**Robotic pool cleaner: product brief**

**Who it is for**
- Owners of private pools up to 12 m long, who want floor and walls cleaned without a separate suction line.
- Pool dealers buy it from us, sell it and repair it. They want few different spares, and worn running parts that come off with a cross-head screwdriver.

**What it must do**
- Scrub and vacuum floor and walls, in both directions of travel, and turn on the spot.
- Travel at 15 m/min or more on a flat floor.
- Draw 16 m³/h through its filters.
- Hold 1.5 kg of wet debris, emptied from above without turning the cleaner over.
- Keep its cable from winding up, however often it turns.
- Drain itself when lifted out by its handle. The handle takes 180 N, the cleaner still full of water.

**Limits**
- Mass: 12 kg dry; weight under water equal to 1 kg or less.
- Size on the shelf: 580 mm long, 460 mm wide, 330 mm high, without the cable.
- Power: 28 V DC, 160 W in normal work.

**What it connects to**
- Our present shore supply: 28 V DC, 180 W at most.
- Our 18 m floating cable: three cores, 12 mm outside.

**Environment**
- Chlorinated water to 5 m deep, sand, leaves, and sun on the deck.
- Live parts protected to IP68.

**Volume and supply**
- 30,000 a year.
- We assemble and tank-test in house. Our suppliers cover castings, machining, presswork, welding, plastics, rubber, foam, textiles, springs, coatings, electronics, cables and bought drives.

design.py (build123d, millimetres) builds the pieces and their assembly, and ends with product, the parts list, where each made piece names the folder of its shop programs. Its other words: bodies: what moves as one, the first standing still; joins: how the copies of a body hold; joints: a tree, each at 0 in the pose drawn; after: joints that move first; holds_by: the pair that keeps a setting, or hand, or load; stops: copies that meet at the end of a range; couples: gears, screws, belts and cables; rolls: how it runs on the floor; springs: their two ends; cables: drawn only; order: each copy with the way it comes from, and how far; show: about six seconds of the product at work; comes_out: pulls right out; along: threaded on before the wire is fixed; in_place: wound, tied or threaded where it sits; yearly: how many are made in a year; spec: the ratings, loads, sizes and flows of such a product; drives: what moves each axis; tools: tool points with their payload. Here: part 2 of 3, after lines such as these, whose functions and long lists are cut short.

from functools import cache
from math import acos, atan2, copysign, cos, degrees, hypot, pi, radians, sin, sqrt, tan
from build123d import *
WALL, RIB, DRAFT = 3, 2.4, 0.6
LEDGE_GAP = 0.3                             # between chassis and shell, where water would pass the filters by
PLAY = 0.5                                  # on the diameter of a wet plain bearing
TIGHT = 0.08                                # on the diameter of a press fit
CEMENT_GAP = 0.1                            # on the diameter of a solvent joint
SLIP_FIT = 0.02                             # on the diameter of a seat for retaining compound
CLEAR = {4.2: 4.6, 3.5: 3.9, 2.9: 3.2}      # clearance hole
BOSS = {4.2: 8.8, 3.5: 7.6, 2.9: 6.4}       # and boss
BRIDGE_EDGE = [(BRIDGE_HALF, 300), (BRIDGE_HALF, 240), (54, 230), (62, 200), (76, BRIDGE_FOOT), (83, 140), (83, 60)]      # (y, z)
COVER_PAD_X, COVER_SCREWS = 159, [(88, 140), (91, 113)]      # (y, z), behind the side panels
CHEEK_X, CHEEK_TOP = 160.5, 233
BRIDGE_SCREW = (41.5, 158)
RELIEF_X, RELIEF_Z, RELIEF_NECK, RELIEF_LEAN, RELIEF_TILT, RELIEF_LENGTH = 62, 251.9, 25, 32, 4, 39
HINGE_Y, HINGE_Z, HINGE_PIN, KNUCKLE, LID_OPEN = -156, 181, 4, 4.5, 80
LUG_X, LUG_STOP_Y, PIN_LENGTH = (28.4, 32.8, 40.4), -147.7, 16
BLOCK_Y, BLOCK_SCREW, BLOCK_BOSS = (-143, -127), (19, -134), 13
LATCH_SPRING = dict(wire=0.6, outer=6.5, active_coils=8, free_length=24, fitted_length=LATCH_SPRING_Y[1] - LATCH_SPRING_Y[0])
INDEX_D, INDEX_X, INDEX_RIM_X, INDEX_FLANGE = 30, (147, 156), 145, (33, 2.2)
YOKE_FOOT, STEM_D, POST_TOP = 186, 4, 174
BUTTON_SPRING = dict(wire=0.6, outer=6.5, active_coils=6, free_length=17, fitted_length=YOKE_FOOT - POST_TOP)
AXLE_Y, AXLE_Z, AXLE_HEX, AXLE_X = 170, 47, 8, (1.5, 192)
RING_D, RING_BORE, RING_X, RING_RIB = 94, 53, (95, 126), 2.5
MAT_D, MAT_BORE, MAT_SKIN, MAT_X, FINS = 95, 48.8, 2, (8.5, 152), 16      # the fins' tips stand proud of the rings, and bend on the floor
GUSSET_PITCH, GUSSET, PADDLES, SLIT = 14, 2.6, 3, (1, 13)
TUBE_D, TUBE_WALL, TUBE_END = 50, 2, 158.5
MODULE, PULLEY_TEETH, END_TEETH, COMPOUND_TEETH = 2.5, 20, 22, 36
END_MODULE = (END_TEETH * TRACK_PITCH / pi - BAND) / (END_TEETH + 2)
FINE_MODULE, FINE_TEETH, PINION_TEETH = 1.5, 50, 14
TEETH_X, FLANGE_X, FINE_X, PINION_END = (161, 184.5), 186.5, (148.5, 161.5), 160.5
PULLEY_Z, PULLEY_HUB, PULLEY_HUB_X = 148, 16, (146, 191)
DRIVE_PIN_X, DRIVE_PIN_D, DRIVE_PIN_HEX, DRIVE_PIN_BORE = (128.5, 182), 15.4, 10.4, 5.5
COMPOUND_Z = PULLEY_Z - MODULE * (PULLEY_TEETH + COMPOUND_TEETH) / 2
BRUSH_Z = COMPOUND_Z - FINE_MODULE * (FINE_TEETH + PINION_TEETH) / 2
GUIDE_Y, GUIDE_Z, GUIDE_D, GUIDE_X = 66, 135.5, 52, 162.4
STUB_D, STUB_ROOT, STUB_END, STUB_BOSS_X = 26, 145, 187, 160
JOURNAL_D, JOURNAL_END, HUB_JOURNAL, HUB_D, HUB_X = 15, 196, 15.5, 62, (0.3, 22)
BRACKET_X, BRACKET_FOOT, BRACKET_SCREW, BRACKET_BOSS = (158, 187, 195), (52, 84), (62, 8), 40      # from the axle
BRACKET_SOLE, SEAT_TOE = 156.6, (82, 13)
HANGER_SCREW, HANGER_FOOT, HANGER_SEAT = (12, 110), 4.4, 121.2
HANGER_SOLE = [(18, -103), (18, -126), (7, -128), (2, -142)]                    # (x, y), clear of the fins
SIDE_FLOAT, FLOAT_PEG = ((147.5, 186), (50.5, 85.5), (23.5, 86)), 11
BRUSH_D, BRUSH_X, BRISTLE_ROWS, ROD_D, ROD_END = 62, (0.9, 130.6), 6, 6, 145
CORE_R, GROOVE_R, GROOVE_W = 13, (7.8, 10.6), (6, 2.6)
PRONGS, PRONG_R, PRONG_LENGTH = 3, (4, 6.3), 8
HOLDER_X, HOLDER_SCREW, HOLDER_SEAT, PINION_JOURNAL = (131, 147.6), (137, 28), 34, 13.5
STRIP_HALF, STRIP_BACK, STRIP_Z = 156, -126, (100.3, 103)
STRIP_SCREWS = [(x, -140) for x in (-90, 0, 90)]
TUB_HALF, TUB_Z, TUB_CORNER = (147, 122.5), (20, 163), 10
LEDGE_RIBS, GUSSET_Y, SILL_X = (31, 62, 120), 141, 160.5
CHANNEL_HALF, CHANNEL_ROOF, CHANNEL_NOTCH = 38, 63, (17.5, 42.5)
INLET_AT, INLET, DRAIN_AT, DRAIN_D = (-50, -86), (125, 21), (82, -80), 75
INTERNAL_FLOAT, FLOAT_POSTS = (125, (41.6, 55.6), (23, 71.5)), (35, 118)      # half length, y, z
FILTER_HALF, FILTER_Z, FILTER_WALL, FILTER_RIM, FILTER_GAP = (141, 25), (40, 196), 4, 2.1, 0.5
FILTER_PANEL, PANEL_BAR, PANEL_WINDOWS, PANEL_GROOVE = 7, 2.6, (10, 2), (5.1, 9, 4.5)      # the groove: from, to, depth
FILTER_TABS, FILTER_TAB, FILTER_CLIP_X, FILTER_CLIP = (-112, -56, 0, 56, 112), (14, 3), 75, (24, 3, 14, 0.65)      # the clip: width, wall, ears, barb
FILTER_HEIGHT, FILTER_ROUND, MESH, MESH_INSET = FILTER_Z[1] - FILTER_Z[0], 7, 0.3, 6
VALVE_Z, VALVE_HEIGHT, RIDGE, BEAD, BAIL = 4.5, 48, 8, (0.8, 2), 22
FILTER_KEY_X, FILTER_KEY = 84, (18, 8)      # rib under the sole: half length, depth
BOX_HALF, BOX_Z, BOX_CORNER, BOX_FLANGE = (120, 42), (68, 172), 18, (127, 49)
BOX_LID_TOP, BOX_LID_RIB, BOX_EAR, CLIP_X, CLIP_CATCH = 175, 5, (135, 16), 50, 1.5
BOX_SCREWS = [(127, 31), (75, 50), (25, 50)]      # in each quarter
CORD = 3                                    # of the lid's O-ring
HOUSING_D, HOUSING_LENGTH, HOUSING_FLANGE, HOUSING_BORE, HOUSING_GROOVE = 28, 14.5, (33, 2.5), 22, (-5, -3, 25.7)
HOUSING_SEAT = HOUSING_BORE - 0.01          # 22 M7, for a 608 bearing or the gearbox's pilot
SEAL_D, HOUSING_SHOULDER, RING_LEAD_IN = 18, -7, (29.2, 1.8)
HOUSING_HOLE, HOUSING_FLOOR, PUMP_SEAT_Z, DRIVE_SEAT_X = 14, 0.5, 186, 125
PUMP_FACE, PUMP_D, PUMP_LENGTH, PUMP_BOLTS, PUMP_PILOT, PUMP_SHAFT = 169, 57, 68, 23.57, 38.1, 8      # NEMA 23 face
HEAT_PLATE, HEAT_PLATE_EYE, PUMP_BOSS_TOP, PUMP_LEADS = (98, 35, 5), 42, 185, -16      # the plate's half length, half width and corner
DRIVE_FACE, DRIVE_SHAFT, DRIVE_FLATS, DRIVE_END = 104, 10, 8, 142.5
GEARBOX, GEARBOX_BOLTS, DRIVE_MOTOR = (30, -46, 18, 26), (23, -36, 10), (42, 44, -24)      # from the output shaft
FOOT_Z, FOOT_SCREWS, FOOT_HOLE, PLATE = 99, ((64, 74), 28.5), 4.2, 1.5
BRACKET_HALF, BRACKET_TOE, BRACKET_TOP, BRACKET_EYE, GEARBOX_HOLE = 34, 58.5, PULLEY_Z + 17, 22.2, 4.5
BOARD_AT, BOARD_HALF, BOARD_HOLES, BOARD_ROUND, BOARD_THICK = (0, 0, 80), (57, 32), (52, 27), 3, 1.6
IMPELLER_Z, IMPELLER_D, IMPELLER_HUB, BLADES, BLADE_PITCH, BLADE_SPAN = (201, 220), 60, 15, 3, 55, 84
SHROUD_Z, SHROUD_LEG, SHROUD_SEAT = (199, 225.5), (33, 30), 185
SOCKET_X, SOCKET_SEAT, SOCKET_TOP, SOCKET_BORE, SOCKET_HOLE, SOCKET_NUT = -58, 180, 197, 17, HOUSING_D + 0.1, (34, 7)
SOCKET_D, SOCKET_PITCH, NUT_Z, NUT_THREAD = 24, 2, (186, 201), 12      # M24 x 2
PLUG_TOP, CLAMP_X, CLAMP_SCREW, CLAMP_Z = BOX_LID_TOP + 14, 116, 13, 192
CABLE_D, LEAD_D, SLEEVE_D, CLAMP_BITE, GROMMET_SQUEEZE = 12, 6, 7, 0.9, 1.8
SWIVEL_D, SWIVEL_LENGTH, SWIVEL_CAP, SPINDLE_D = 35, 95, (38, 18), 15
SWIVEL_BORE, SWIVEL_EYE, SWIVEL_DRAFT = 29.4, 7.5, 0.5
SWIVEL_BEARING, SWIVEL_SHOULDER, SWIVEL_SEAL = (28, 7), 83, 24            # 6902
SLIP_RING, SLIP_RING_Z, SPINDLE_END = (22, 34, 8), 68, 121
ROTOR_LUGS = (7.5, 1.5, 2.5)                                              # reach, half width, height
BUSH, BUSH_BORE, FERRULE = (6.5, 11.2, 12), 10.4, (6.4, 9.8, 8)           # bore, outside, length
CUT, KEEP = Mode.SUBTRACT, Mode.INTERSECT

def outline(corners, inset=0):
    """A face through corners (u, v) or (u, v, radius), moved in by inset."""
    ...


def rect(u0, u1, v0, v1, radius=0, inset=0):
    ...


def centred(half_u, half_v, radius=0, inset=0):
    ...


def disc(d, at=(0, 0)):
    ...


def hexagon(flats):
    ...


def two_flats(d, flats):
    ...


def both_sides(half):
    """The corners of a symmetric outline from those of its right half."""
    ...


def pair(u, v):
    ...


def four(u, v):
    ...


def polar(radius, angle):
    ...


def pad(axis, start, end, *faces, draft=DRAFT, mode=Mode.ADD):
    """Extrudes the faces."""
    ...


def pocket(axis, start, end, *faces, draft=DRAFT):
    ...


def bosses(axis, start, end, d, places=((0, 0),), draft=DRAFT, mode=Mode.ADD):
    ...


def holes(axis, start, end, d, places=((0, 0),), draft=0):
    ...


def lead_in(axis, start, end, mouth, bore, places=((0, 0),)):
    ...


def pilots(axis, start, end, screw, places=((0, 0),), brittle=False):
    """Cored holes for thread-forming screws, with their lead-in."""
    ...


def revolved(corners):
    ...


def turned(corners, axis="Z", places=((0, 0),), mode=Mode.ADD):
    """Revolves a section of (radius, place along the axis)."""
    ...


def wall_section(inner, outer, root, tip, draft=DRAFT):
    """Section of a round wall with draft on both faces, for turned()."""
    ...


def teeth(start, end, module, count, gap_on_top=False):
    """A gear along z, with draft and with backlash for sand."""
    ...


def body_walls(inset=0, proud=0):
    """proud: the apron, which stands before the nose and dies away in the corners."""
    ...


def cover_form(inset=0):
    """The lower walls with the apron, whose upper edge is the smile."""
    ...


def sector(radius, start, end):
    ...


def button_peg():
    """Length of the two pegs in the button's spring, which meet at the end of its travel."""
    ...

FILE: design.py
def spokes(start, end, inner, outer, count, thick=2):
    with PolarLocations(0, count):
        pad("Z", start, end, rect(inner, outer, -thick / 2, thick / 2))


def stub_d(x):
    return STUB_D - 2 * (x - STUB_ROOT) * tan(radians(DRAFT))


def make_pulley():
    """Drives the track and the compound gear."""
    with BuildPart() as pulley:
        teeth(TEETH_X[1], TEETH_X[0], MODULE, PULLEY_TEETH)
        holes("Z", TEETH_X[0], TEETH_X[1] - 0.5, MODULE * (PULLEY_TEETH - 2.5) - 4.6, draft=DRAFT)
        bosses("Z", TEETH_X[1], FLANGE_X, MODULE * PULLEY_TEETH + 8, draft=0)
        bosses("Z", TEETH_X[1], PULLEY_HUB_X[0], PULLEY_HUB + 0.8)
        bosses("Z", FLANGE_X, PULLEY_HUB_X[1], PULLEY_HUB)
        spokes(TEETH_X[1], TEETH_X[0], 7, 20.5, 6)
        holes("Z", PULLEY_HUB_X[1], DRIVE_PIN_X[1] + 3, 11, draft=DRAFT)
        pocket("Z", PULLEY_HUB_X[0], DRIVE_PIN_X[1] + 0.5, hexagon(DRIVE_PIN_HEX - TIGHT))
    return pulley.part


def make_drive_pin():
    """Takes the torque from the shaft's two flats, and spreads it over a long hexagon in the pulley: 10 MPa on the acetal at stall."""
    (mouth, tip), shoulder = DRIVE_PIN_X, PULLEY_HUB_X[0]
    with BuildPart() as pin:
        bosses("Z", shoulder, mouth, DRIVE_PIN_D)
        pad("Z", shoulder, tip, hexagon(DRIVE_PIN_HEX))
        pocket("Z", mouth, DRIVE_END + 0.3, two_flats(DRIVE_SHAFT + 0.35, DRIVE_FLATS + 0.35), draft=0.55)
        lead_in("Z", mouth, mouth + 1.4, DRIVE_SHAFT + 1, DRIVE_FLATS)
        web = (DRIVE_END + tip) / 2 - 3
        holes("Z", tip, web + 1.5, DRIVE_PIN_BORE, draft=DRAFT)
        holes("Z", DRIVE_END, web - 1.5, DRIVE_PIN_BORE, draft=DRAFT)
    return pin.part


def make_compound_gear():
    """Wide stage under the pulley, fine stage over the brush's pinion."""
    step = FINE_X[1]
    with BuildPart() as wheel:
        teeth(step, TEETH_X[1] - 0.5, MODULE, COMPOUND_TEETH, gap_on_top=True)
        teeth(step, FINE_X[0], FINE_MODULE, FINE_TEETH)
        holes("Z", TEETH_X[1], step + 2.5, MODULE * (COMPOUND_TEETH - 2.5) - 4.6, draft=DRAFT)
        holes("Z", FINE_X[0], step, FINE_MODULE * (FINE_TEETH - 2.5) - 5, draft=DRAFT)
        bosses("Z", step, FLANGE_X, STUB_D + 5.6)
        bosses("Z", step, FINE_X[0] - 0.5, STUB_D + 6)
        spokes(step + 1, TEETH_X[1] - 3, 14, 40.5, 8)
        holes("Z", FINE_X[0] - 0.5, FLANGE_X, stub_d(FINE_X[0] - 0.5) + PLAY, draft=DRAFT)
    return wheel.part


def make_guide_roller():
    """Holds the track round the pulley."""
    middle = (GUIDE_X + FLANGE_X) / 2
    with BuildPart() as roller:
        bosses("Z", GUIDE_X, FLANGE_X, GUIDE_D)
        for face, web in ((GUIDE_X, middle - 1.3), (FLANGE_X, middle + 1.3)):
            turned(wall_section(STUB_D / 2 + 2.6, GUIDE_D / 2 - 2.6, face, web), mode=CUT)
        holes("Z", GUIDE_X, FLANGE_X, stub_d(GUIDE_X) + PLAY, draft=DRAFT)
    return roller.part


def gear_cover_outline(inset=0):
    return outline(both_sides([(0, PULLEY_Z + 26, 30), (GUIDE_Y + 22, GUIDE_Z + 19, 21), (GUIDE_Y + 22, GUIDE_Z - 20, 18), (34, GUIDE_Z - 24, 14), (18, COMPOUND_Z - 22, 20)]), inset)


def stubs():
    return pair(GUIDE_Y, GUIDE_Z) + [(0, COMPOUND_Z)]


def make_gear_cover():
    """Clear plate under the side panel's posts; it ties the stubs' ends and keeps the wheels on them."""
    face = STUB_END + 2.5
    bore = STUB_D - 2 * WALL + 2 * (STUB_END - STUB_ROOT) * tan(radians(DRAFT)) - 1
    with BuildPart() as cover:
        pad("X", STUB_END, face + 2, gear_cover_outline())
        pocket("X", face + 2, face, gear_cover_outline(2))
        bosses("X", STUB_END, STUB_END - 3, bore - 0.3, stubs(), draft=0)
        holes("X", face, STUB_END - 3, 15.6, stubs())
        bosses("X", face, face + 2, PULLEY_HUB + 6, [(0, PULLEY_Z)])
        holes("X", STUB_END, face + 2, PULLEY_HUB + PLAY, [(0, PULLEY_Z)])
    return cover.part


def tube_spigot(root, tip, play):
    """Centres the roller tube."""
    r, way = (TUBE_D - play) / 2 - TUBE_WALL, copysign(1, tip - root)
    turned([(r - 2.5, root), (r, root), (r - 0.1, tip - way), (r - 0.6, tip), (r - 2.3, tip)])


def make_end_gear():
    web = TUBE_END + 2.5
    with BuildPart() as wheel:
        teeth(web, TEETH_X[1], END_MODULE, END_TEETH, gap_on_top=True)
        holes("Z", TEETH_X[1], web, END_MODULE * (END_TEETH - 2.5) - 4.6, draft=DRAFT)
        bosses("Z", web, MAT_X[1] + 0.5, HUB_D + 2)
        holes("Z", MAT_X[1] + 0.5, TUBE_END, HUB_D - 3, draft=DRAFT)
        tube_spigot(TUBE_END, TUBE_END - 8, PLAY)
        bosses("Z", web, TEETH_X[1], JOURNAL_D)
        spokes(web, TEETH_X[1] - 1, 6.5, 23.3, 6)
        pocket("Z", TUBE_END, TEETH_X[1], hexagon(AXLE_HEX + 0.7))
    return wheel.part


def make_roller_cap():
    """The track's outer flange and the roller's journal; the bracket keeps it on the axle."""
    with BuildPart() as cap:
        bosses("Z", TEETH_X[1], FLANGE_X, HUB_D + 2, draft=0)
        bosses("Z", FLANGE_X, JOURNAL_END, JOURNAL_D)
        chamfer(cap.edges().sort_by(Axis.Z)[-1], 0.8)
        pocket("Z", TEETH_X[1], AXLE_X[1] + 0.4, hexagon(AXLE_HEX - TIGHT), draft=0)
    return cap.part


def make_roller_hub():
    """Cemented into a roller half at the middle; it is driven by the axle and runs in the hanger."""
    with BuildPart() as hub:
        bosses("Z", MAT_X[0] - WALL, MAT_X[0], HUB_D, draft=0)
        bosses("Z", MAT_X[0] - WALL, HUB_X[0], HUB_JOURNAL)
        chamfer(hub.edges().sort_by(Axis.Z)[0], 0.4)
        bosses("Z", MAT_X[0], HUB_X[1], HUB_JOURNAL)
        tube_spigot(MAT_X[0], MAT_X[0] + 8, CEMENT_GAP)
        pocket("Z", HUB_X[1], HUB_X[0], hexagon(AXLE_HEX + 0.6))
        holes("Z", MAT_X[0] - WALL, MAT_X[0], 7, [polar(14.5, 60 * k) for k in range(6)])      # let the water out
    return hub.part


def make_roller_tube():
    with BuildPart() as tube:
        with BuildSketch():
            Circle(TUBE_D / 2)
            Circle(TUBE_D / 2 - TUBE_WALL, mode=CUT)
        extrude(amount=TUBE_END - MAT_X[0])
    return tube.part


def make_roller_axle():
    """One in each roller half, so that the two sides turn on their own."""
    with BuildPart() as axle:
        with BuildSketch():
            RegularPolygon(AXLE_HEX / 2, 6, major_radius=False)
        extrude(amount=AXLE_X[1] - AXLE_X[0])
    return axle.part


def mat_bands():
    """(from, to, gussets) of the finned lengths, on both sides of the climbing ring."""
    return [(MAT_X[0], RING_X[0] - 1, 6), (RING_X[1] + 1, MAT_X[1], 1)]


def make_brush_mat():
    root, tip = TUBE_D / 2 + MAT_SKIN, MAT_D / 2
    fin = outline([(root - 1, -1.4), (tip, -0.7), (tip, 0.7), (root - 1, 1.4)])
    star = outline([polar(r, 360 * (k + step) / FINS) for k in range(FINS) for r, step in ((tip - 2, 0), (root + 2, 0.5))])
    with BuildPart() as mat:
        bosses("Z", *MAT_X, 2 * root, draft=0)
        for start, end, count in mat_bands():
            with PolarLocations(0, FINS):
                pad("Z", start, end, fin, draft=0)
            for k in range(count):
                at = (start + end) / 2 + (k - (count - 1) / 2) * GUSSET_PITCH
                pad("Z", at - GUSSET / 2, at + GUSSET / 2, star, draft=0)
        # slits part the long fins into paddles
        start, end, _ = mat_bands()[0]
        for k in range(1, PADDLES):
            at = start + k * (end - start) / PADDLES
            turned([(r, at + s * SLIT[0] / 2) for r, s in ((tip - SLIT[1], -1), (tip + 1, -1), (tip + 1, 1), (tip - SLIT[1], 1))], mode=CUT)
        with PolarLocations(0, FINS):      # ribs that key the climbing ring
            pad("Z", RING_X[0] - 1, RING_X[1] + 1, rect(root - 0.5, root + RING_RIB, -1, 1), draft=0)
        holes("Z", *MAT_X, MAT_BORE)
        lead_in("Z", MAT_X[0], MAT_X[0] + 3, TUBE_D + 1, MAT_BORE)
    return mat.part


def make_climbing_ring():
    with BuildPart() as ring:
        with BuildSketch():
            Circle(RING_D / 2)
            Circle(RING_BORE / 2, mode=CUT)
        extrude(amount=RING_X[1] - RING_X[0])
    return ring.part


def make_roller_bracket():
    """Built about the axle; its foot reaches through the track's loop to the chassis, where its toe bears 20 mm from the screws."""
    seat, plate, rim = BRACKET_X
    screws = [(BRACKET_SCREW[0], s * BRACKET_SCREW[1]) for s in (1, -1)]
    shape = lambda inset: outline([(-15, -15, 15), (BRACKET_FOOT[1], -17, 4), (BRACKET_FOOT[1], 17, 4), (-15, 15, 15)], inset)
    with BuildPart() as bracket:
        pad("X", plate, rim, shape(0))
        pocket("X", rim, plate + WALL, shape(RIB))
        pad("X", plate, BRACKET_SOLE, rect(*BRACKET_FOOT, -16, 16, 4))
        pocket("X", plate + WALL, seat + WALL, rect(*BRACKET_FOOT, -16, 16, 4, 2.7))
        holes("X", BRACKET_SOLE, seat, BOSS[4.2] + 0.2, screws)
        holes("X", seat, seat + WALL, CLEAR[4.2], screws)
        bosses("X", plate, rim, JOURNAL_D + 6.5)
        holes("X", plate, rim, JOURNAL_D + PLAY, draft=DRAFT)
        bosses("X", plate + 1, rim, BOSS[4.2], [(BRACKET_BOSS, 0)])
        bosses("X", plate + 1, rim - 13, BOSS[4.2], [(BRACKET_BOSS, 0)])
        pilots("X", rim, rim - 13, 4.2, [(BRACKET_BOSS, 0)])
        pad("X", plate + 1, rim - 1, rect(9.5, BRACKET_BOSS - 3.5, -1, 1))
    return bracket.part


def make_hanger():
    """Middle bearing of a roller. Its back bears on the chassis's wall, and its sole, screwed under the floor, runs on beside the blade."""
    y, z, floor = -AXLE_Y, AXLE_Z, TUB_Z[0]
    under, toe, lean = floor - HANGER_FOOT, HANGER_SOLE[-1][1], (z - 4 - floor) * tan(radians(DRAFT))
    with BuildPart() as hanger:
        pad("X", -2, 2, outline([(y - 13, z - 13, 12), (toe, under), (-HANGER_SEAT, under), (-HANGER_SEAT, floor),
                                 (-HANGER_SEAT - lean, z - 4), (y - 13, z + 16, 12)]), draft=0)
        for s in (1, -1):
            bosses("X", 0, s * (MAT_X[0] - WALL - 0.4), HUB_JOURNAL + 6.5, [(y, z)], draft=1.5)
        for s in (1, -1):
            holes("X", s * (MAT_X[0] - WALL - 0.4), 0, HUB_JOURNAL + PLAY + 0.1, [(y, z)], draft=1.2)
        pad("Z", under, floor, outline(both_sides(HANGER_SOLE)), draft=0)
        reach = HANGER_SOLE[0][0] + 1      # before the wall, the sole's top has draft
        pocket("Y", -HANGER_SEAT, toe, *(outline([(s * 2, floor), (s * reach, floor), (s * reach, floor - reach * tan(radians(1)))]) for s in (1, -1)), draft=0)
        holes("Z", under, floor, CLEAR[3.5], pair(HANGER_SCREW[0], -HANGER_SCREW[1]))
    return hanger.part


def make_side_float():
    """Foam block inside a track's loop, which trims the drive's weight; sill and side panel shut it in."""
    (x0, x1), (y0, y1), (z0, z1) = SIDE_FLOAT
    with BuildPart() as block:
        pad("Z", 0, x1 - x0, centred((y1 - y0) / 2, (z1 - z0) / 2, 4), draft=1.5)
        holes("Z", 0, 24, FLOAT_PEG - 1, draft=DRAFT)
    return block.part


def make_internal_float():
    """Foam strip, wedged beside the brush channel under the motor box's ribs."""
    half, (y0, y1), (z0, z1) = INTERNAL_FLOAT
    with BuildPart() as strip:
        Box(y1 - y0, z1 - z0, 2 * half)
    return strip.part


# ---------------------------------------------------------------- middle brush, whose tips bend by 1 mm on the floor
def core_corners():
    (low, high), (wide, mouth) = GROOVE_R, GROOVE_W
    groove = [(CORE_R - 1.2, -5.2), (CORE_R, -mouth / 2), (high, -mouth / 2), (high, -wide / 2), (low, -wide / 2)]
    groove += [(r, -t) for r, t in groove[::-1]]
    return [tuple(Vector(*p).rotate(Axis.Z, 360 * k / BRISTLE_ROWS))[:2] for k in range(BRISTLE_ROWS) for p in groove]


def prong(k, inner):
    """Corners of one of the sectors that key a pinion to its core."""
    middle, half = 360 * k / PRONGS, 90 / PRONGS
    return [polar(inner, middle - half), *(polar(PRONG_R[1], middle + s * half) for s in (-1, 0, 1)), polar(inner, middle + half)]


def core_bore():
    """The three lands between the keyways centre the rod."""
    return [corner for k in range(PRONGS) for corner in prong(k, (ROD_D / 2 + 0.15) / cos(radians(90 / PRONGS)))]


def make_brush_core():
    with BuildPart() as core:
        pad("Z", 0, BRUSH_X[1] - BRUSH_X[0], outline(core_corners()), draft=0)
        pocket("Z", 0, BRUSH_X[1] - BRUSH_X[0], outline(core_bore()), draft=0)
    return core.part


def make_bristle_strip():
    (low, high), wide, tip, length = GROOVE_R, GROOVE_W[0] / 2, BRUSH_D / 2, BRUSH_X[1] - BRUSH_X[0] - 1
    half = [(low, wide + 0.2), (high, wide + 0.2), (high, 1.1), (tip - 5, 0.8), (tip - 4, 2.4), (tip - 3, 2.4), (tip - 2, 0.7), (tip, 0.4)]
    with BuildPart() as strip:
        pad("Z", 0, length, outline(half + [(r, -t) for r, t in half[::-1]]), draft=0)
        pocket("Y", -3, 3, *(rect(CORE_R + 2, tip - 7, z - 3, z + 3, 0.8) for z in ((k + 0.5) * length / 10 for k in range(10))), draft=0)
        pocket("Y", -3, 3, *(rect(tip - 8, tip + 1, z - 0.6, z + 0.6) for z in ((k + 0.5) * length / 10 for k in (2, 7))), draft=0)
    return strip.part


def make_brush_pinion():
    """Keyed into a core by prongs that bear the motor's stall with 15 MPa; the compound gear's wide stage keeps it in."""
    with BuildPart() as pinion:
        teeth(HOLDER_X[1] + 0.4, PINION_END, FINE_MODULE, PINION_TEETH, gap_on_top=True)
        bosses("Z", HOLDER_X[1] + 0.4, BRUSH_X[1], PINION_JOURNAL, draft=1)
        pad("Z", BRUSH_X[1], BRUSH_X[1] - PRONG_LENGTH, *(outline(prong(k, PRONG_R[0]), -TIGHT / 2) for k in range(PRONGS)), draft=0)
        holes("Z", BRUSH_X[1], ROD_END + 0.6, ROD_D + 0.7, draft=1)
        holes("Z", PINION_END, HOLDER_X[1] + 1.5, 11.5, draft=1.5)
    return pinion.part


def make_brush_rod():
    with BuildPart() as rod:
        Cylinder(ROD_D / 2, 2 * ROD_END)
    return rod.part


def make_brush_holder():
    """Bearing for a pinion, with the guard under its teeth; built about the brush's axis."""
    (inner, outer), seat = HOLDER_X, HOLDER_SEAT - BRUSH_Z
    with BuildPart() as holder:
        bosses("X", outer - 2.5, inner, PINION_JOURNAL + 7, draft=1)
        pad("X", outer - 2.5, PINION_END, (disc(33) & rect(-20, 20, -20, 0)).faces()[0])
        holes("X", PINION_END, outer, 28, draft=DRAFT)
        bosses("X", outer - 2.5, outer, PINION_JOURNAL + 7, draft=0)
        pad("X", HOLDER_SCREW[0] + 5, inner, rect(-HOLDER_SCREW[1] - 6, HOLDER_SCREW[1] + 6, seat - WALL, seat), draft=0)
        pad("X", inner + 9, outer - 2.5, rect(-12, 12, seat - WALL, seat), draft=0)
        holes("X", outer, inner, PINION_JOURNAL + PLAY, draft=1)
        holes("Z", seat - WALL, seat, CLEAR[3.5], [(HOLDER_SCREW[0], s * HOLDER_SCREW[1]) for s in (1, -1)])
    return holder.part


# ---------------------------------------------------------------- chassis
def tub_outline(inset=0):
    return centred(*TUB_HALF, TUB_CORNER, inset)


def both_ends(at):
    return [at, (-at[0], -at[1])]


def around(at, half_x, half_y, radius=0):
    return centred(half_x, half_y, radius).moved(Pos(*at))


def drain_holes():
    return [(x + dx, y + dy) for x, y in both_ends(DRAIN_AT) for dx, dy in (polar(21, 60 * k) for k in range(6))]


def bracket_seat(s):
    """The bar under a roller bracket's toe, and the ribs that tie it to the screws' bosses."""
    toe, heel = s * (AXLE_Y - SEAT_TOE[0]), s * (AXLE_Y - BRACKET_SCREW[0] + 7)
    ribs = [rect(toe, heel, z - RIB / 2, z + RIB / 2) for z in (AXLE_Z - BRACKET_SCREW[1], AXLE_Z + BRACKET_SCREW[1])]
    return around((toe, AXLE_Z), RIB / 2 + 0.2, SEAT_TOE[1]), ribs


def bracket_screws():
    return [(y, AXLE_Z + dz) for y, dz in four(AXLE_Y - BRACKET_SCREW[0], BRACKET_SCREW[1])]


def float_pegs():
    return pair(sum(SIDE_FLOAT[1]) / 2, sum(SIDE_FLOAT[2]) / 2)


def ledge_outline():
    """It follows the shell's inside, so that the pump draws through the filters."""
    return section(cover_form(WALL + LEDGE_GAP), Plane.XY.offset(TUB_Z[1]), mode=Mode.PRIVATE).faces()[0].moved(Pos(0, 0, -TUB_Z[1]))


def cross(half, thick):
    return centred(half, thick / 2), centred(thick / 2, half)


def make_chassis():
    (foot, top), wall_x = TUB_Z, STUB_ROOT
    floor, roof, inner_x = foot + WALL, CHANNEL_ROOF + WALL, TUB_HALF[0] - 4.5
    filter_y, cover_places = -INLET_AT[1], [(s * y, z) for y, z in COVER_SCREWS for s in (1, -1)]
    with BuildPart() as cover_bosses:
        for s in (1, -1):
            bosses("X", s * wall_x, s * COVER_PAD_X, BOSS[3.5], cover_places)
        add(body_walls(WALL), mode=KEEP)
    with BuildPart() as gussets:
        pad("Z", top - 1, top - 35, *(rect(s * x - 1.3, s * x + 1.3, -170, 1.5 - TUB_HALF[1]) for x in LEDGE_RIBS for s in (1, -1)))
        pad("X", -150, 150, outline([(2 - TUB_HALF[1], top), (-GUSSET_Y, top), (2 - TUB_HALF[1], top - 34)]), draft=0, mode=KEEP)
    with BuildPart() as tub:
        pad("Z", top, foot, tub_outline())
        pad("Z", top - WALL, top, ledge_outline(), centred(CHEEK_X - WALL - 0.2 - LEDGE_GAP, BRIDGE_EDGE[3][0] + 9), draft=0)
        pad("Z", foot, floor, centred(SILL_X, TUB_HALF[1] - 14), draft=0)
        # outside: stubs, bearing and screw bosses on both sides
        add(cover_bosses.part)
        for s in (1, -1):
            root = s * wall_x
            bosses("X", root, s * STUB_END, STUB_D, stubs())
            for at in pair(GUIDE_Y, GUIDE_Z):
                pad("X", root, s * (GUIDE_X - 0.4), *(centred(STUB_D / 2 + 3, 1.2).rotate(Axis.Z, a).moved(Pos(*at)) for a in (45, -45)))
            bosses("X", root, s * (FINE_X[0] - 0.9), STUB_D + 6, [(0, COMPOUND_Z)])
            holes("X", s * STUB_END, s * TUB_HALF[0], stub_d(STUB_ROOT) - 2 * WALL + 2 * (STUB_END - STUB_ROOT) * tan(radians(DRAFT)) - 1, stubs(), draft=DRAFT)
            bosses("X", root, s * (TEETH_X[0] - 0.5), PULLEY_HUB + 7.5, [(0, PULLEY_Z)])
            pad("X", root, s * (CHEEK_X - WALL - 0.2 - LEDGE_GAP), rect(-5.5, 5.5, top - WALL - 2.5, top - 1), draft=0)
            bosses("X", root, s * STUB_BOSS_X, BOSS[4.2], pair(GUIDE_Y, GUIDE_Z))
            bosses("X", root, s * BRACKET_X[0], BOSS[4.2], bracket_screws())
            for bar, ribs in (bracket_seat(1), bracket_seat(-1)):
                pad("X", root, s * BRACKET_SOLE, bar)
                pad("X", root, s * (BRACKET_SOLE - 0.5), *ribs)
            bosses("X", root, s * (CHEEK_X - WALL - 0.25), BOSS[4.2], pair(*BRIDGE_SCREW))
            bosses("X", root, s * (SIDE_FLOAT[0][0] + 20), FLOAT_PEG, float_pegs())
        # at both ends: gussets under the ledge, ribbed posts for the strip, and the hinge block's fence
        with PolarLocations(0, 2):
            add(gussets.part)
            pad("Z", top - 1, STRIP_Z[1], *(rect(x - 1.5, x + 1.5, y, 2 - TUB_HALF[1]) for x, y in STRIP_SCREWS))
            bosses("Z", top - 1, STRIP_Z[1], BOSS[3.5] + 1.6, STRIP_SCREWS)
            holes("Z", top, STRIP_Z[1] + 13.5, 5.2, STRIP_SCREWS, draft=DRAFT)
            holes("Z", top - WALL, top, CLEAR[3.5], pair(*BLOCK_SCREW))
            x, y = LUG_X[1] + 0.1, BLOCK_Y[1] + 0.1
            pad("Z", top, top + 2, outline(both_sides([(x, y), (x, y - 10), (x + RIB, y - 12), (x + RIB, y + RIB)])), draft=0)
            pilots("Z", STRIP_Z[1], STRIP_Z[1] + 11.5, 3.5, STRIP_SCREWS)
        pocket("Z", top, floor, tub_outline(WALL))
        # inside: brush channel, inlet ducts, seats and guides
        pad("Z", floor - 1, roof, centred(wall_x, CHANNEL_HALF + WALL))
        pad("Z", floor - 1, FILTER_Z[0], *(around(at, INLET[0] / 2 + 4, INLET[1] / 2 + 4, 4) for at in both_ends(INLET_AT)), draft=3)
        pad("Z", floor - 1, FILTER_Z[0], *(around(at, RIB / 2 + 0.2, 18) for at in four(130, filter_y)))
        pad("Z", floor - 1, 110, *(around(at, 4.5, 1.7) for at in four(140, filter_y - FILTER_HALF[1] - 2.1)))
        pad("Z", floor - 1, 110, *(around(at, 1.7, 4.6) for at in four(124, filter_y + FILTER_HALF[1] + 5)))
        half, (near, far), (_, high) = INTERNAL_FLOAT
        pad("Z", floor - 1, high - 20, *(around(at, RIB / 2, 2.5) for x in FLOAT_POSTS for at in four(x, far + 1.9)))
        pad("Z", floor - 1, high - 20, *(rect(x - RIB / 2, x + RIB / 2, y, copysign(near + 8, y)) for x, y in four(half + RIB / 2 - 0.3, CHANNEL_HALF + 1)))
        bosses("Z", floor - 1, foot + 13, BOSS[3.5], four(*HANGER_SCREW))
        bosses("Z", roof - 1, BOX_Z[0], BOSS[4.2], four(*BOX_EAR))
        for at in pair(sum(INDEX_X) / 2, 0):
            pad("Z", top - 1, POST_TOP, *(rib.moved(Pos(*at)) for rib in cross(4, RIB + 0.4)))
            bosses("Z", top - 1, POST_TOP + button_peg(), STEM_D + 0.3, [at])
        # from below
        pocket("Z", foot, CHANNEL_ROOF, centred(inner_x, CHANNEL_HALF, 3))
        pocket("X", -SILL_X, SILL_X, outline(both_sides([(CHANNEL_NOTCH[0] + 0.5, foot - 1), (CHANNEL_NOTCH[0], CHANNEL_NOTCH[1], 8)])), draft=0)
        pocket("Z", foot, FILTER_Z[0], *(around(at, INLET[0] / 2 + 1, INLET[1] / 2 + 1, 2.5) for at in both_ends(INLET_AT)), draft=3)
        bosses("Z", CHANNEL_ROOF + 1, BOX_Z[0] - 13, BOSS[4.2], four(*BOX_EAR))
        bosses("Z", CHANNEL_ROOF + 1, HOLDER_SEAT, BOSS[3.5] + 1, four(*HOLDER_SCREW))
        pad("Z", CHANNEL_ROOF + 1, HOLDER_SEAT + 1, *(rect(x, copysign(inner_x + 1, x), y - 3, y + 3) for x, y in four(*HOLDER_SCREW)))
        holes("Z", roof, HOLDER_SEAT + 13, 4.4, four(*HOLDER_SCREW), draft=DRAFT)
        holes("Z", foot, floor, 15, drain_holes())
        holes("Z", foot, floor, 5, both_ends(DRAIN_AT))
        # cored holes
        pilots("Z", BOX_Z[0], BOX_Z[0] - 11.5, 4.2, four(*BOX_EAR))
        pilots("Z", HOLDER_SEAT, HOLDER_SEAT + 11, 3.5, four(*HOLDER_SCREW))
        pilots("Z", foot, foot + 11, 3.5, four(*HANGER_SCREW))
        for s in (1, -1):
            holes("X", s * TEETH_X[0], s * (inner_x - 2), PULLEY_HUB + 0.35 + PLAY, [(0, PULLEY_Z)], draft=DRAFT)
            pilots("X", s * STUB_BOSS_X, s * (STUB_BOSS_X - 13), 4.2, pair(GUIDE_Y, GUIDE_Z))
            pilots("X", s * BRACKET_X[0], s * (BRACKET_X[0] - 12), 4.2, bracket_screws())
            pilots("X", s * (CHEEK_X - WALL - 0.25), s * (CHEEK_X - 14.5), 4.2, pair(*BRIDGE_SCREW))
            pilots("X", s * (COVER_PAD_X - WALL), s * (COVER_PAD_X - 13.7), 3.5, cover_places)
            holes("X", s * (SIDE_FLOAT[0][0] + 20), s * TUB_HALF[0], FLOAT_PEG - 5, float_pegs(), draft=DRAFT)
    return tub.part


def make_drain_diaphragm():
    """Shut by the suction, opened by the water's weight when the robot is lifted."""
    with BuildPart() as diaphragm:
        turned([(0, -2.2), (8, -2.2), (DRAIN_D / 2, -1.2), (DRAIN_D / 2, 0), (2.4, 0), (2.4, WALL), (3.1, WALL), (3.1, WALL + 0.8), (1.5, WALL + 4), (0, WALL + 4)])
    return diaphragm.part


# ---------------------------------------------------------------- filters; built about the middle of the frame's underside
def filter_outline(inset=0):
    return rect(-FILTER_HALF[0], FILTER_HALF[0], 0, FILTER_HEIGHT, FILTER_ROUND, inset)


def filter_slots():
    """In the frame's sole, for the panels' tabs."""
    wide, thick = FILTER_TAB
    return [around((x, s * (FILTER_HALF[1] - FILTER_PANEL + thick / 2)), wide / 2 + FILTER_GAP, thick / 2 + 0.2) for x in FILTER_TABS for s in (1, -1)]


def make_filter_frame():
    deep, at = FILTER_HALF[1], (INLET_AT[0], 0)
    with BuildPart() as frame:
        for s in (1, -1):
            pad("Y", 0, s * deep, filter_outline())
            pad("Y", 0, s * deep, rect(FILTER_ROUND - FILTER_HALF[0], FILTER_HALF[0] - FILTER_ROUND, 0, 2), draft=0)      # flat sole
            pocket("Y", s * deep, 0, filter_outline(FILTER_WALL))
            pocket("Y", s * deep, s * (deep - FILTER_PANEL), filter_outline(FILTER_RIM - 0.1))
        pad("Y", -1.6, 1.6, outline(both_sides([(60, FILTER_HEIGHT - 1), (45, FILTER_HEIGHT + BAIL, 8)])), draft=0)
        pocket("Y", -2, 2, outline(both_sides([(44, FILTER_HEIGHT + 2, 3), (38, FILTER_HEIGHT + 16, 4)])), draft=0)
        pad("Z", 3, VALVE_Z + RIDGE, around(at, INLET[0] / 2 + 2.2, INLET[1] / 2 + 2.2, 4), draft=0)
        pad("Z", VALVE_Z + RIDGE - BEAD[1], VALVE_Z + RIDGE, around(at, INLET[0] / 2 + 2.2 + BEAD[0], INLET[1] / 2 + 2.2 + BEAD[0], 4 + BEAD[0]), draft=0)
        pocket("Z", 0, VALVE_Z + RIDGE, around(at, INLET[0] / 2, INLET[1] / 2, 2))
        pocket("Z", 0, FILTER_RIM, *filter_slots(), draft=0)
        # key: in a filter that is put in the wrong way round it stands on the inlet duct, and the lid won't shut
        pad("Z", 0, -FILTER_KEY[1], around((FILTER_KEY_X, 0), RIB / 2, FILTER_KEY[0]))
        for s in (1, -1):      # notches that pass the clips' barbs
            pocket("Y", s * deep, s * (deep - FILTER_CLIP[3] - 0.2), *(around(at, FILTER_CLIP[0] / 2 + 1, FILTER_RIM) for at in pair(FILTER_CLIP_X, FILTER_HEIGHT)), draft=0)
    return frame.part


def panel_windows():
    """Openings of a filter panel, between its rim, uprights and rail."""
    (across, up), rim = PANEL_WINDOWS, PANEL_GROOVE[1]
    left, low = rim + PANEL_BAR / 2 - FILTER_HALF[0], rim + PANEL_BAR / 2
    wide, high = -2 * left / across, (FILTER_HEIGHT - 2 * low) / up
    return [rect(left + i * wide, left + (i + 1) * wide, low + k * high, low + (k + 1) * high, inset=PANEL_BAR / 2) for i in range(across) for k in range(up)]


def make_filter_mesh():
    with BuildPart() as mesh:
        pad("Y", 0, MESH, filter_outline(MESH_INSET), draft=0)
    return mesh.part


def make_filter_panel():
    """y runs from the face that seats in the frame outward. Five tabs hold its foot and two clips its top; a blocked mesh, 5 kPa, bows it by 2 mm."""
    (wide, thick), (outer, inner, deep), edge = FILTER_TAB, PANEL_GROOVE, FILTER_RIM + FILTER_GAP
    with BuildPart() as panel:
        pad("Y", 0, FILTER_PANEL, filter_outline(edge))
        pocket("Y", FILTER_PANEL, 0, *panel_windows())
        pocket("Y", FILTER_PANEL, FILTER_PANEL - deep, Face(filter_outline(outer).outer_wire(), [filter_outline(inner).outer_wire()]))
        pocket("Y", 0, MESH, filter_outline(MESH_INSET), draft=0)
        pad("Y", 0, thick, *(rect(x - wide / 2, x + wide / 2, 0.2, edge + 1) for x in FILTER_TABS), draft=0)
    return panel.part

def make_filter_clip():
    """Straddles the frame's top and hooks into the grooves of both panels; pinching its ears with 40 N frees it."""
    (wide, wall, ears, barb), y, top = FILTER_CLIP, FILTER_HALF[1], FILTER_HEIGHT
    catch = top - PANEL_GROOVE[0] - 0.1
    section = both_sides([(y, top), (y, catch), (y - barb, catch), (y - barb, catch - 1), (y + 1, catch - 4), (y + wall, catch - 4),
                          (y + wall, top + ears, 1), (y, top + ears, 1), (y, top + wall, 0.8)])
    with BuildPart() as clip:
        loft([outline(section, inset).moved(Plane.YZ.offset(x).location) for x, inset in ((-wide / 2, 0.13), (0, 0), (wide / 2, 0.13))], ruled=True)
    return clip.part


def make_inlet_valve():
    """Limp sleeve: the flow lifts it open, and it falls shut on the dirt. Its collar is stretched in under the ridge's bead."""
    (half_x, half_y), skin = (INLET[0] / 2 + 2.1 + BEAD[0], INLET[1] / 2 + 2.1 + BEAD[0]), 1.2
    with BuildPart() as valve:
        for mode, inset in ((Mode.ADD, -skin), (CUT, 0)):
            rows = ((0, half_y, 4 + BEAD[0]), (RIDGE + 1, half_y, 4 + BEAD[0]), (VALVE_HEIGHT, 0.8, 0.7))
            loft([centred(half_x, y, r, inset).moved(Pos(0, 0, z)) for z, y, r in rows], ruled=True, mode=mode)
        outer, inner = (centred(half_x, half_y, 4 + BEAD[0], inset).outer_wire() for inset in (-skin / 2, BEAD[0] + 0.2))
        pad("Z", 0, RIDGE - BEAD[1] - 0.1, Face(outer, [inner]), draft=0)
    return valve.part


# ---------------------------------------------------------------- sealed motor unit
def box_outline(inset=0):
    return centred(*BOX_HALF, BOX_CORNER, inset)


def foot_screws():
    """Four on the right, then four on the left."""
    return [(side * x, s * FOOT_SCREWS[1]) for side in (1, -1) for x in FOOT_SCREWS[0] for s in (1, -1)]


def lid_screws():
    return [at for place in BOX_SCREWS for at in four(*place)]


def board_screws():
    return [(BOARD_AT[0] + x, y) for x, y in four(*BOARD_HOLES)]


def make_motor_box():
    (foot, top), (mouth, lead) = BOX_Z, RING_LEAD_IN
    with BuildPart() as box:
        pad("Z", top, foot, box_outline())
        pad("Z", top, top - 4.5, centred(BOX_FLANGE[0], BOX_FLANGE[1] + CLIP_CATCH + 0.2, 5))
        bosses("Z", top, top - 13, BOSS[3.5], lid_screws())
        pad("Z", foot, foot + WALL, centred(BOX_EAR[0] + 6, BOX_EAR[1] + 6, 5), draft=0)
        for s in (1, -1):
            bosses("X", s * (BOX_HALF[0] - 2), s * DRIVE_SEAT_X, HOUSING_D + 6.5, [(0, PULLEY_Z)])
            pad("Z", top - 4, foot + 4, *(rect(x - 1.7, x + 1.7, s * (BOX_HALF[1] - 2), s * (y - 3)) for x, y in pair(*BOX_SCREWS[1]) + pair(*BOX_SCREWS[2])))
        pocket("Z", top, foot + WALL, box_outline(WALL))
        groove = Face(box_outline(-3.6).outer_wire(), [box_outline(0.3).outer_wire()])
        pocket("Z", top, top - 0.78 * CORD, groove, draft=0)
        for s in (1, -1):
            holes("X", s * (BOX_HALF[0] - 6), s * DRIVE_SEAT_X, HOUSING_D - TIGHT, [(0, PULLEY_Z)])
            lead_in("X", s * DRIVE_SEAT_X, s * (DRIVE_SEAT_X - lead), mouth, HOUSING_D - TIGHT, [(0, PULLEY_Z)])
        holes("Z", foot, foot + WALL, CLEAR[4.2], four(*BOX_EAR))
        pilots("Z", top, top - 11, 3.5, lid_screws())
        bosses("Z", foot + 1, BOARD_AT[2], BOSS[2.9], board_screws())
        pilots("Z", BOARD_AT[2], foot + 2.4, 2.9, board_screws())
        # posts for the motor brackets, tied to the walls and cored blind from below
        bosses("Z", foot + 1, FOOT_Z, BOSS[3.5] + 0.6, foot_screws())
        pad("Z", foot + 1, FOOT_Z - 2, *(rect(x - RIB / 2, x + RIB / 2, y, copysign(BOX_HALF[1] - 2, y)) for x, y in foot_screws()))
        pad("Z", foot + 1, FOOT_Z - 1, *(around(at, 3, RIB / 2) for at in four(sum(FOOT_SCREWS[0]) / 2, FOOT_SCREWS[1])))
        holes("Z", foot, FOOT_Z - 12, 3.6, foot_screws(), draft=DRAFT)
        pilots("Z", FOOT_Z, FOOT_Z - 9, 3.5, foot_screws())
    return box.part


def make_box_seal():
    """O-ring 195 x 3, as it lies in its groove; the lid squeezes it by 22 %."""
    with BuildPart() as ring:
        path = box_outline(-1.65).outer_wire()
        with BuildSketch(Plane(path @ 0, z_dir=path % 0)):
            Circle(CORD / 2)
        sweep(path=path)
    return ring.part


def clamp_screws():
    return [(CLAMP_X, s * CLAMP_SCREW) for s in (1, -1)]


def make_box_lid():
    """Twelve screws, at most 62 mm apart, share the O-ring's 1.6 kN; a rib runs over the ring."""
    under, top, (mouth, lead) = BOX_Z[1], BOX_LID_TOP, RING_LEAD_IN
    with BuildPart() as lid:
        pad("Z", under, top + 1.5, centred(*BOX_FLANGE, 5))
        pocket("Z", top + 1.5, top, centred(BOX_FLANGE[0] - 10, BOX_FLANGE[1] - RIB, 4))
        pad("Z", under, under - 2.5, Face(box_outline(WALL + 0.3).outer_wire(), [box_outline(WALL + 2.3).outer_wire()]), draft=0)
        pad("Z", under, top + 1.5, *(around(at, 4.5, 4.5, 2) for at in lid_screws()))
        holes("Z", under, top + 2, CLEAR[3.5], lid_screws())
        pad("Z", top - 1, top + BOX_LID_RIB, Face(box_outline(-1.3).outer_wire(), [box_outline(1.5).outer_wire()]))
        # pump motor: blind bosses, and the seal housing, whose bearing centres the shaft
        bosses("Z", top - 1, PUMP_BOSS_TOP, BOSS[4.2], four(PUMP_BOLTS, PUMP_BOLTS))
        pilots("Z", under, PUMP_BOSS_TOP - 2.2, 4.2, four(PUMP_BOLTS, PUMP_BOLTS))
        bosses("Z", top - 1, PUMP_SEAT_Z, HOUSING_D + 6.5)
        holes("Z", under, PUMP_SEAT_Z, HOUSING_D - TIGHT)
        lead_in("Z", PUMP_SEAT_Z, PUMP_SEAT_Z - lead, mouth, HOUSING_D - TIGHT)
        # posts for the shroud; saddle and posts for the cable clamp
        bosses("Z", top - 1, SHROUD_SEAT, BOSS[3.5], four(*SHROUD_LEG))
        pilots("Z", SHROUD_SEAT, top, 3.5, four(*SHROUD_LEG))
        bosses("Z", top - 1, CLAMP_Z, BOSS[3.5], clamp_screws())
        pilots("Z", CLAMP_Z, top + 1.5, 3.5, clamp_screws())
        pad("Z", top - 1, CLAMP_Z - CABLE_D / 2 + CLAMP_BITE, around((CLAMP_X, 0), 1.4, CLAMP_SCREW - 3))
        # seat of the cable socket
        bosses("Z", top - 1, SOCKET_SEAT, HOUSING_D + 6.5, [(SOCKET_X, 0)])
        holes("Z", under, SOCKET_SEAT, SOCKET_HOLE, [(SOCKET_X, 0)])
        lead_in("Z", SOCKET_SEAT, SOCKET_SEAT - lead, mouth, SOCKET_HOLE, [(SOCKET_X, 0)])
    return lid.part


def make_heat_plate():
    """Takes the pump motor's 19 W of loss to the lid, which the pool cools; it is laid on with thermal paste."""
    with BuildPart() as plate:
        pad("Z", PUMP_FACE, BOX_Z[1], centred(*HEAT_PLATE), draft=0)
        holes("Z", PUMP_FACE, BOX_Z[1], HEAT_PLATE_EYE, [(SOCKET_X, 0)])
        holes("Z", PUMP_FACE, BOX_Z[1], PUMP_PILOT + 0.4)
        holes("Z", PUMP_FACE, BOX_Z[1], CLEAR[4.2], four(PUMP_BOLTS, PUMP_BOLTS))
    return plate.part


def make_box_clip():
    """Pushed down over the lid's rim until it snaps under the box's flange; it holds the lid while the screws go in."""
    rim, y, low, high = BOX_FLANGE[1] - RIB, BOX_FLANGE[1] + CLIP_CATCH + 0.2, BOX_Z[1] - 4.5, BOX_LID_TOP + 1.5
    section = [(rim - 2.2, high - 1.3), (rim - 0.04, high - 1.3), (rim - 0.04, high), (y, high), (y, low), (y - CLIP_CATCH, low), (y - CLIP_CATCH, low - 1),
               (y, low - 3.5), (y, low - 12), (y + 2, low - 12), (y + 2, high + 1.8, 2), (rim - 2.2, high + 1.8)]
    with BuildPart() as clip:
        loft([outline(section, inset).moved(Plane.YZ.offset(x).location) for x, inset in ((-10, 0.12), (0, 0), (10, 0.12))], ruled=True)
    return clip.part


def housing_profile():
    """(radius, z) of the seal housing's outside, from the spigot's end to the flange."""
    r, (low, high, groove) = HOUSING_D / 2, HOUSING_GROOVE
    return [(r - 0.5, -HOUSING_LENGTH), (r, -HOUSING_LENGTH + 1), (r, low), (groove / 2, low), (groove / 2, high), (r, high), (r, 0),
            (HOUSING_FLANGE[0] / 2, 0), (HOUSING_FLANGE[0] / 2, HOUSING_FLANGE[1])]


def make_seal_housing():
    """Holds a lip seal; behind it, on a shoulder, lies the pump's ball bearing or a gearbox's pilot. The shroud's vanes or a drive pin keep it in its seat."""
    seal, seat = SEAL_D / 2, HOUSING_SEAT / 2
    with BuildPart() as housing:
        turned(housing_profile() + [(HOUSING_HOLE / 2, HOUSING_FLANGE[1]), (HOUSING_HOLE / 2, HOUSING_FLOOR), (seal, HOUSING_FLOOR),
                                    (seal, HOUSING_SHOULDER + 0.5), (seal + 0.5, HOUSING_SHOULDER), (seat, HOUSING_SHOULDER),
                                    (seat, -HOUSING_LENGTH + 0.5), (seat + 0.5, -HOUSING_LENGTH)])
    return housing.part


def gearbox_bolts():
    return [(s * GEARBOX_BOLTS[0], PULLEY_Z + z) for z in GEARBOX_BOLTS[1:] for s in (1, -1)]


def make_motor_bracket():
    """Torque arm of a gear motor, whose pilot is centred in the seal housing; the foot springs to take up the tolerances."""
    with BuildPart() as bracket:
        section = [(BRACKET_TOE, FOOT_Z), (DRIVE_FACE + PLATE, FOOT_Z, 2 * PLATE), (DRIVE_FACE + PLATE, BRACKET_TOP),
                   (DRIVE_FACE, BRACKET_TOP), (DRIVE_FACE, FOOT_Z + PLATE, PLATE), (BRACKET_TOE, FOOT_Z + PLATE)]
        pad("Y", -BRACKET_HALF, BRACKET_HALF, outline(section), draft=0)
        holes("X", DRIVE_FACE, DRIVE_FACE + PLATE, BRACKET_EYE, [(0, PULLEY_Z)])
        holes("X", DRIVE_FACE, DRIVE_FACE + PLATE, GEARBOX_HOLE, gearbox_bolts())
        holes("Z", FOOT_Z, FOOT_Z + PLATE, FOOT_HOLE, foot_screws()[:4])
    return bracket.part


def make_impeller():
    """Left-handed blades: turning anticlockwise from above, they drive 16 m3/h upward, and the drag tightens the screw."""
    low, high = IMPELLER_Z
    with BuildPart() as blade:
        section = outline([(5, -1.7), (IMPELLER_D / 2 + 2, -0.8), (IMPELLER_D / 2 + 2, 0.8), (5, 1.7)]).moved(Plane.XZ.location)
        loft([section.moved(Pos(0, 0, low + 2.5 + BLADE_PITCH * a / 360) * Rot(0, 0, -a)) for a in (BLADE_SPAN * k / 6 for k in range(7))])
        bosses("Z", low, high, IMPELLER_D, draft=0, mode=KEEP)
    with BuildPart() as impeller:
        bosses("Z", low, high, IMPELLER_HUB, draft=0.7)
        with PolarLocations(0, BLADES):
            add(blade.part)
        pocket("Z", low, high - WALL, (disc(PUMP_SHAFT + 0.4) & rect(-9, PUMP_SHAFT / 2 - 0.8, -9, 9)).faces()[0])
        holes("Z", high - WALL, high, 3.4)
    return impeller.part


def make_shroud():
    low, high = SHROUD_Z
    with BuildPart() as shroud:
        bosses("Z", high, low, IMPELLER_D + 8)
        bosses("Z", high, SHROUD_SEAT - 2, 13.4, four(*SHROUD_LEG), draft=1)
        for x, y in four(*SHROUD_LEG):
            way = degrees(atan2(y, x))
            pad("Z", high, low, rect(IMPELLER_D / 2, hypot(x, y), -1.5, 1.5).rotate(Axis.Z, way))
            pad("Z", low, PUMP_SEAT_Z + HOUSING_FLANGE[1] + 0.2, rect(HOUSING_D / 2 - 1, hypot(x, y), -1.2, 1.2).rotate(Axis.Z, way))      # inlet vane
        holes("Z", high, low, IMPELLER_D + 2.4, draft=DRAFT)
        holes("Z", high, SHROUD_SEAT + 2.5, 8.8, four(*SHROUD_LEG), draft=1)
        holes("Z", SHROUD_SEAT - 2, SHROUD_SEAT, BOSS[3.5] + 0.2, four(*SHROUD_LEG))
        holes("Z", SHROUD_SEAT, SHROUD_SEAT + 2.5, CLEAR[3.5], four(*SHROUD_LEG))
    return shroud.part


def make_cable_nut(tapped=True):
    room = NUT_Z[1] - NUT_Z[0]
    with BuildPart() as nut:
        pad("Z", 0, room + WALL, hexagon(29))
        holes("Z", 0, room, SOCKET_D - SOCKET_PITCH, draft=0 if tapped else 1)
        if tapped:
            holes("Z", 0, NUT_THREAD, SOCKET_D)
        holes("Z", room, room + WALL, LEAD_D + 3)
    return nut.part


def make_grommet():
    """Drawn free; the nut squeezes it by 13 % onto the plug."""
    room, bore = NUT_Z[1] - PLUG_TOP, 0.9 * LEAD_D / 2
    with BuildPart() as grommet:
        turned([(bore, 0), (SOCKET_BORE / 2 + 0.3, 0), (SOCKET_BORE / 2 + 0.6, room - 2), (SOCKET_BORE / 2 - 0.5, room + GROMMET_SQUEEZE), (bore, room + GROMMET_SQUEEZE)])
    return grommet.part


def make_cable_clamp():
    """Built about the cable, which its ridge and the lid's saddle squeeze by 15 %."""
    with BuildPart() as clamp:
        pad("X", -4.5, 4.5, sector(CABLE_D / 2 + 2.6, 0, 180), rect(-CLAMP_SCREW - 4.5, CLAMP_SCREW + 4.5, 0, 2.5), draft=0)
        holes("X", -5, 5, CABLE_D)
        pad("X", -1.2, 1.2, rect(-4.5, 4.5, CABLE_D / 2 - CLAMP_BITE, CABLE_D / 2 + 0.5), draft=0)
        holes("Z", 0, 2.5, CLEAR[3.5], [(0, s * CLAMP_SCREW) for s in (1, -1)])
    return clamp.part


def make_bend_relief():
    """Ribbed sleeve along z, on a foot that buttons into the bridge."""
    ribs, pitch, foot = 8, 4.2, Plane.XY.rotated((0, RELIEF_LEAN + RELIEF_TILT, 0))
    section = [(0, -9), (11, -9), (11, RELIEF_LENGTH - ribs * pitch)]
    for k in range(ribs):
        z, r = RELIEF_LENGTH - (ribs - k) * pitch, 11.8 - 0.28 * k
        section += [(r - 1.7, z + 0.1), (r - 1.7, z + 1.2), (r, z + 1.5, 0.8), (r, z + pitch, 0.8)]
    with BuildPart() as relief:
        turned(section + [(0, RELIEF_LENGTH)])
        split(bisect_by=foot.offset(1), keep=Keep.TOP)
        r = RELIEF_NECK / 2
        add(revolved([(0, 3), (r, 3), (r + 3.5, 1.2), (r + 3.5, 0), (r, 0), (r, -WALL - 0.4), (r + 1, -WALL - 0.4), (r + 1, -WALL - 1.2), (r - 0.5, -WALL - 3), (0, -WALL - 3)]).moved(foot.location))
        holes("Z", -20, RELIEF_LENGTH, CABLE_D)
    return relief.part


def make_board():
    with BuildPart() as board:
        pad("Z", 0, BOARD_THICK, centred(*BOARD_HALF, BOARD_ROUND), draft=0)
        holes("Z", 0, BOARD_THICK, CLEAR[2.9], four(*BOARD_HOLES))
    return board.part


# ---------------------------------------------------------------- cable swivel: z runs from the cap's tip toward the shore
def barrel_radius(z):
    return SWIVEL_BORE / 2 - (z - 9) * tan(radians(SWIVEL_DRAFT))


def make_swivel_cap():
    """The cable's ferrule pulls on the rubber bush in its boss, so that a pull tightens the seal."""
    (d, length), seat = SWIVEL_CAP, BUSH_BORE / 2
    with BuildPart() as cap:
        turned([(SWIVEL_EYE / 2 + 0.5, 0), (d / 2 - 0.3, 0, 8), (d / 2, length), (SWIVEL_D / 2 - 0.2, length), (SWIVEL_D / 2 - 0.35, 9), (SWIVEL_BORE / 2 + 0.5, 9),
                (SWIVEL_BORE / 2 + 0.3, WALL, 4), (seat + 2.6, WALL), (seat + 2.4, length - 1), (seat + 0.6, length - 1), (seat + 0.13, length - 2.5),
                (seat, WALL), (SWIVEL_EYE / 2, WALL)])
    return cap.part


def make_swivel_barrel():
    """The bearing's outer ring lies on a shoulder, before the seal's seat."""
    end, r, (bearing, wide), seal = SWIVEL_LENGTH, SWIVEL_D / 2, SWIVEL_BEARING, SWIVEL_SEAL / 2
    seat, mouth = (bearing - TIGHT / 2) / 2, SWIVEL_SHOULDER - wide
    with BuildPart() as barrel:
        turned([(SWIVEL_BORE / 2, 9), (r - 0.35, 9), (r - 0.2, SWIVEL_CAP[1]), (r - 1.1, end, 4), (11, end), (10.8, end + 10), (SPINDLE_D / 2, end + 10),
                (SPINDLE_D / 2 + 0.2, end - WALL), (seal, end - WALL), (seal, SWIVEL_SHOULDER + 1.5), (seal + 0.5, SWIVEL_SHOULDER),
                (seat, SWIVEL_SHOULDER), (seat, mouth), (barrel_radius(mouth - 1), mouth - 1)])
    return barrel.part


def spindle_radius(z):
    """Of its bore, which ends in the bush's seat."""
    return BUSH_BORE / 2 + (SPINDLE_END - WALL - z) * tan(radians(SWIVEL_DRAFT))


def make_swivel_spindle():
    """Turns with the shore cable, whose ferrule and bush lie in its tail; its collar takes the pull to the bearing's inner ring."""
    r, start, collar = SPINDLE_D / 2, SLIP_RING_Z + 0.3, SWIVEL_SHOULDER - SWIVEL_BEARING[1]
    with BuildPart() as spindle:
        turned([(spindle_radius(start), start), (r + 1.8, start), (r + 1.7, collar), (r + TIGHT / 2, collar), (r - 0.43, SPINDLE_END),
                (SWIVEL_EYE / 2 + 0.5, SPINDLE_END), (SWIVEL_EYE / 2, SPINDLE_END - WALL), (BUSH_BORE / 2, SPINDLE_END - WALL)])
        pocket("Z", start, start + ROTOR_LUGS[2] + 0.2, centred(*ROTOR_LUGS[:2], inset=-0.1), draft=0)
    return spindle.part


# ---------------------------------------------------------------- bought parts
def cross_recess(top, size):
    pocket("Z", top, top - 0.5 * size, centred(0.55 * size, 0.11 * size), centred(0.11 * size, 0.55 * size), draft=0)


def make_tapping_screw(d, length):
    """Pan head, cross recess, stainless A4."""
    head, height = 1.9 * d, 0.83 * d
    with BuildPart() as screw:
        turned([(0, -length), (0.1 * d, -length), (d / 2, 0.8 * d - length), (d / 2, 0), (head / 2, 0), (head / 2, 0.55 * height), (0.32 * head, height), (0, height)])
        cross_recess(height, d)
    return screw.part


def make_machine_screw(d, length):
    """ISO 7045."""
    head, height = {3: (5.6, 2.4), 4: (8, 3.1)}[d]
    with BuildPart() as screw:
        turned([(0, -length), (0.39 * d, -length), (d / 2, 0.12 * d - length), (d / 2, 0), (head / 2, 0), (head / 2, 0.45 * height), (0.3 * head, height), (0, height)])
        cross_recess(height, d)
    return screw.part


def make_sleeve(bore, outer, length):
    """A washer, a bearing's ring, or a coil spring at its fitted length."""
    with BuildPart() as sleeve:
        turned([(bore / 2, 0), (outer / 2, 0), (outer / 2, length), (bore / 2, length)])
    return sleeve.part


def make_spring(spring):
    return make_sleeve(spring["outer"] - 2 * spring["wire"], spring["outer"], spring["fitted_length"])


def make_latch_spring():
    return make_spring(LATCH_SPRING)


def make_button_spring():
    return make_spring(BUTTON_SPRING)


def make_hinge_pin():
    """ISO 8745; the ridges of its grooved half, 4.25 across, bite into the lug. They are left off."""
    with BuildPart() as pin:
        Cylinder(HINGE_PIN / 2, PIN_LENGTH, align=(Align.CENTER, Align.CENTER, Align.MIN))
        chamfer(pin.edges().filter_by(GeomType.CIRCLE), 0.4)
    return pin.part


def make_lip_seal(shaft, outer):
    """7 wide, drawn free; its lip faces +z, toward the water."""
    r, rim = shaft / 2, outer / 2 + 0.05
    with BuildPart() as seal:
        turned([(r + 1.5, 1), (rim - 1.5, 1), (rim - 1.5, 0), (rim, 0), (rim, 7), (rim - 1.5, 7), (rim - 1.5, 2.5), (r + 1.9, 2.5), (r + 1.9, 6), (r + 0.6, 6), (r - 0.3, 5), (r + 1.5, 2.5)])
    return seal.part


def make_housing_seal():
    with BuildPart() as ring:
        Torus(HOUSING_GROOVE[2] / 2 + 0.65, 0.75)
    return ring.part


def make_pump_motor():
    """z = 0 is its face."""
    with BuildPart() as motor:
        pad("Z", -6, 0, centred(PUMP_D / 2, PUMP_D / 2, 4), draft=0)
        bosses("Z", -PUMP_LENGTH, -6, PUMP_D - 2, draft=0)
        bosses("Z", 0, 1.6, PUMP_PILOT, draft=0)
        holes("Z", -6, 0, CLEAR[4.2], four(PUMP_BOLTS, PUMP_BOLTS))
        holes("Z", -PUMP_LENGTH + 8, 2, PUMP_SHAFT + 0.06)
        pad("X", PUMP_D / 2 - 3, PUMP_D / 2 + 3, centred(9, 6).moved(Pos(0, PUMP_LEADS)), draft=0)      # leads' outlet
    return motor.part


def make_pump_shaft():
    top = IMPELLER_Z[1] - WALL - PUMP_FACE
    with BuildPart() as shaft:
        bosses("Z", -PUMP_LENGTH + 8.1, top, PUMP_SHAFT - SLIP_FIT, draft=0)
        chamfer(shaft.edges().sort_by(Axis.Z)[-1], 0.5)
        pocket("Z", IMPELLER_Z[0] - PUMP_FACE - 1, top, rect(PUMP_SHAFT / 2 - 1, 9, -9, 9), draft=0)
        holes("Z", top, top - 10, 3)
    return shaft.part
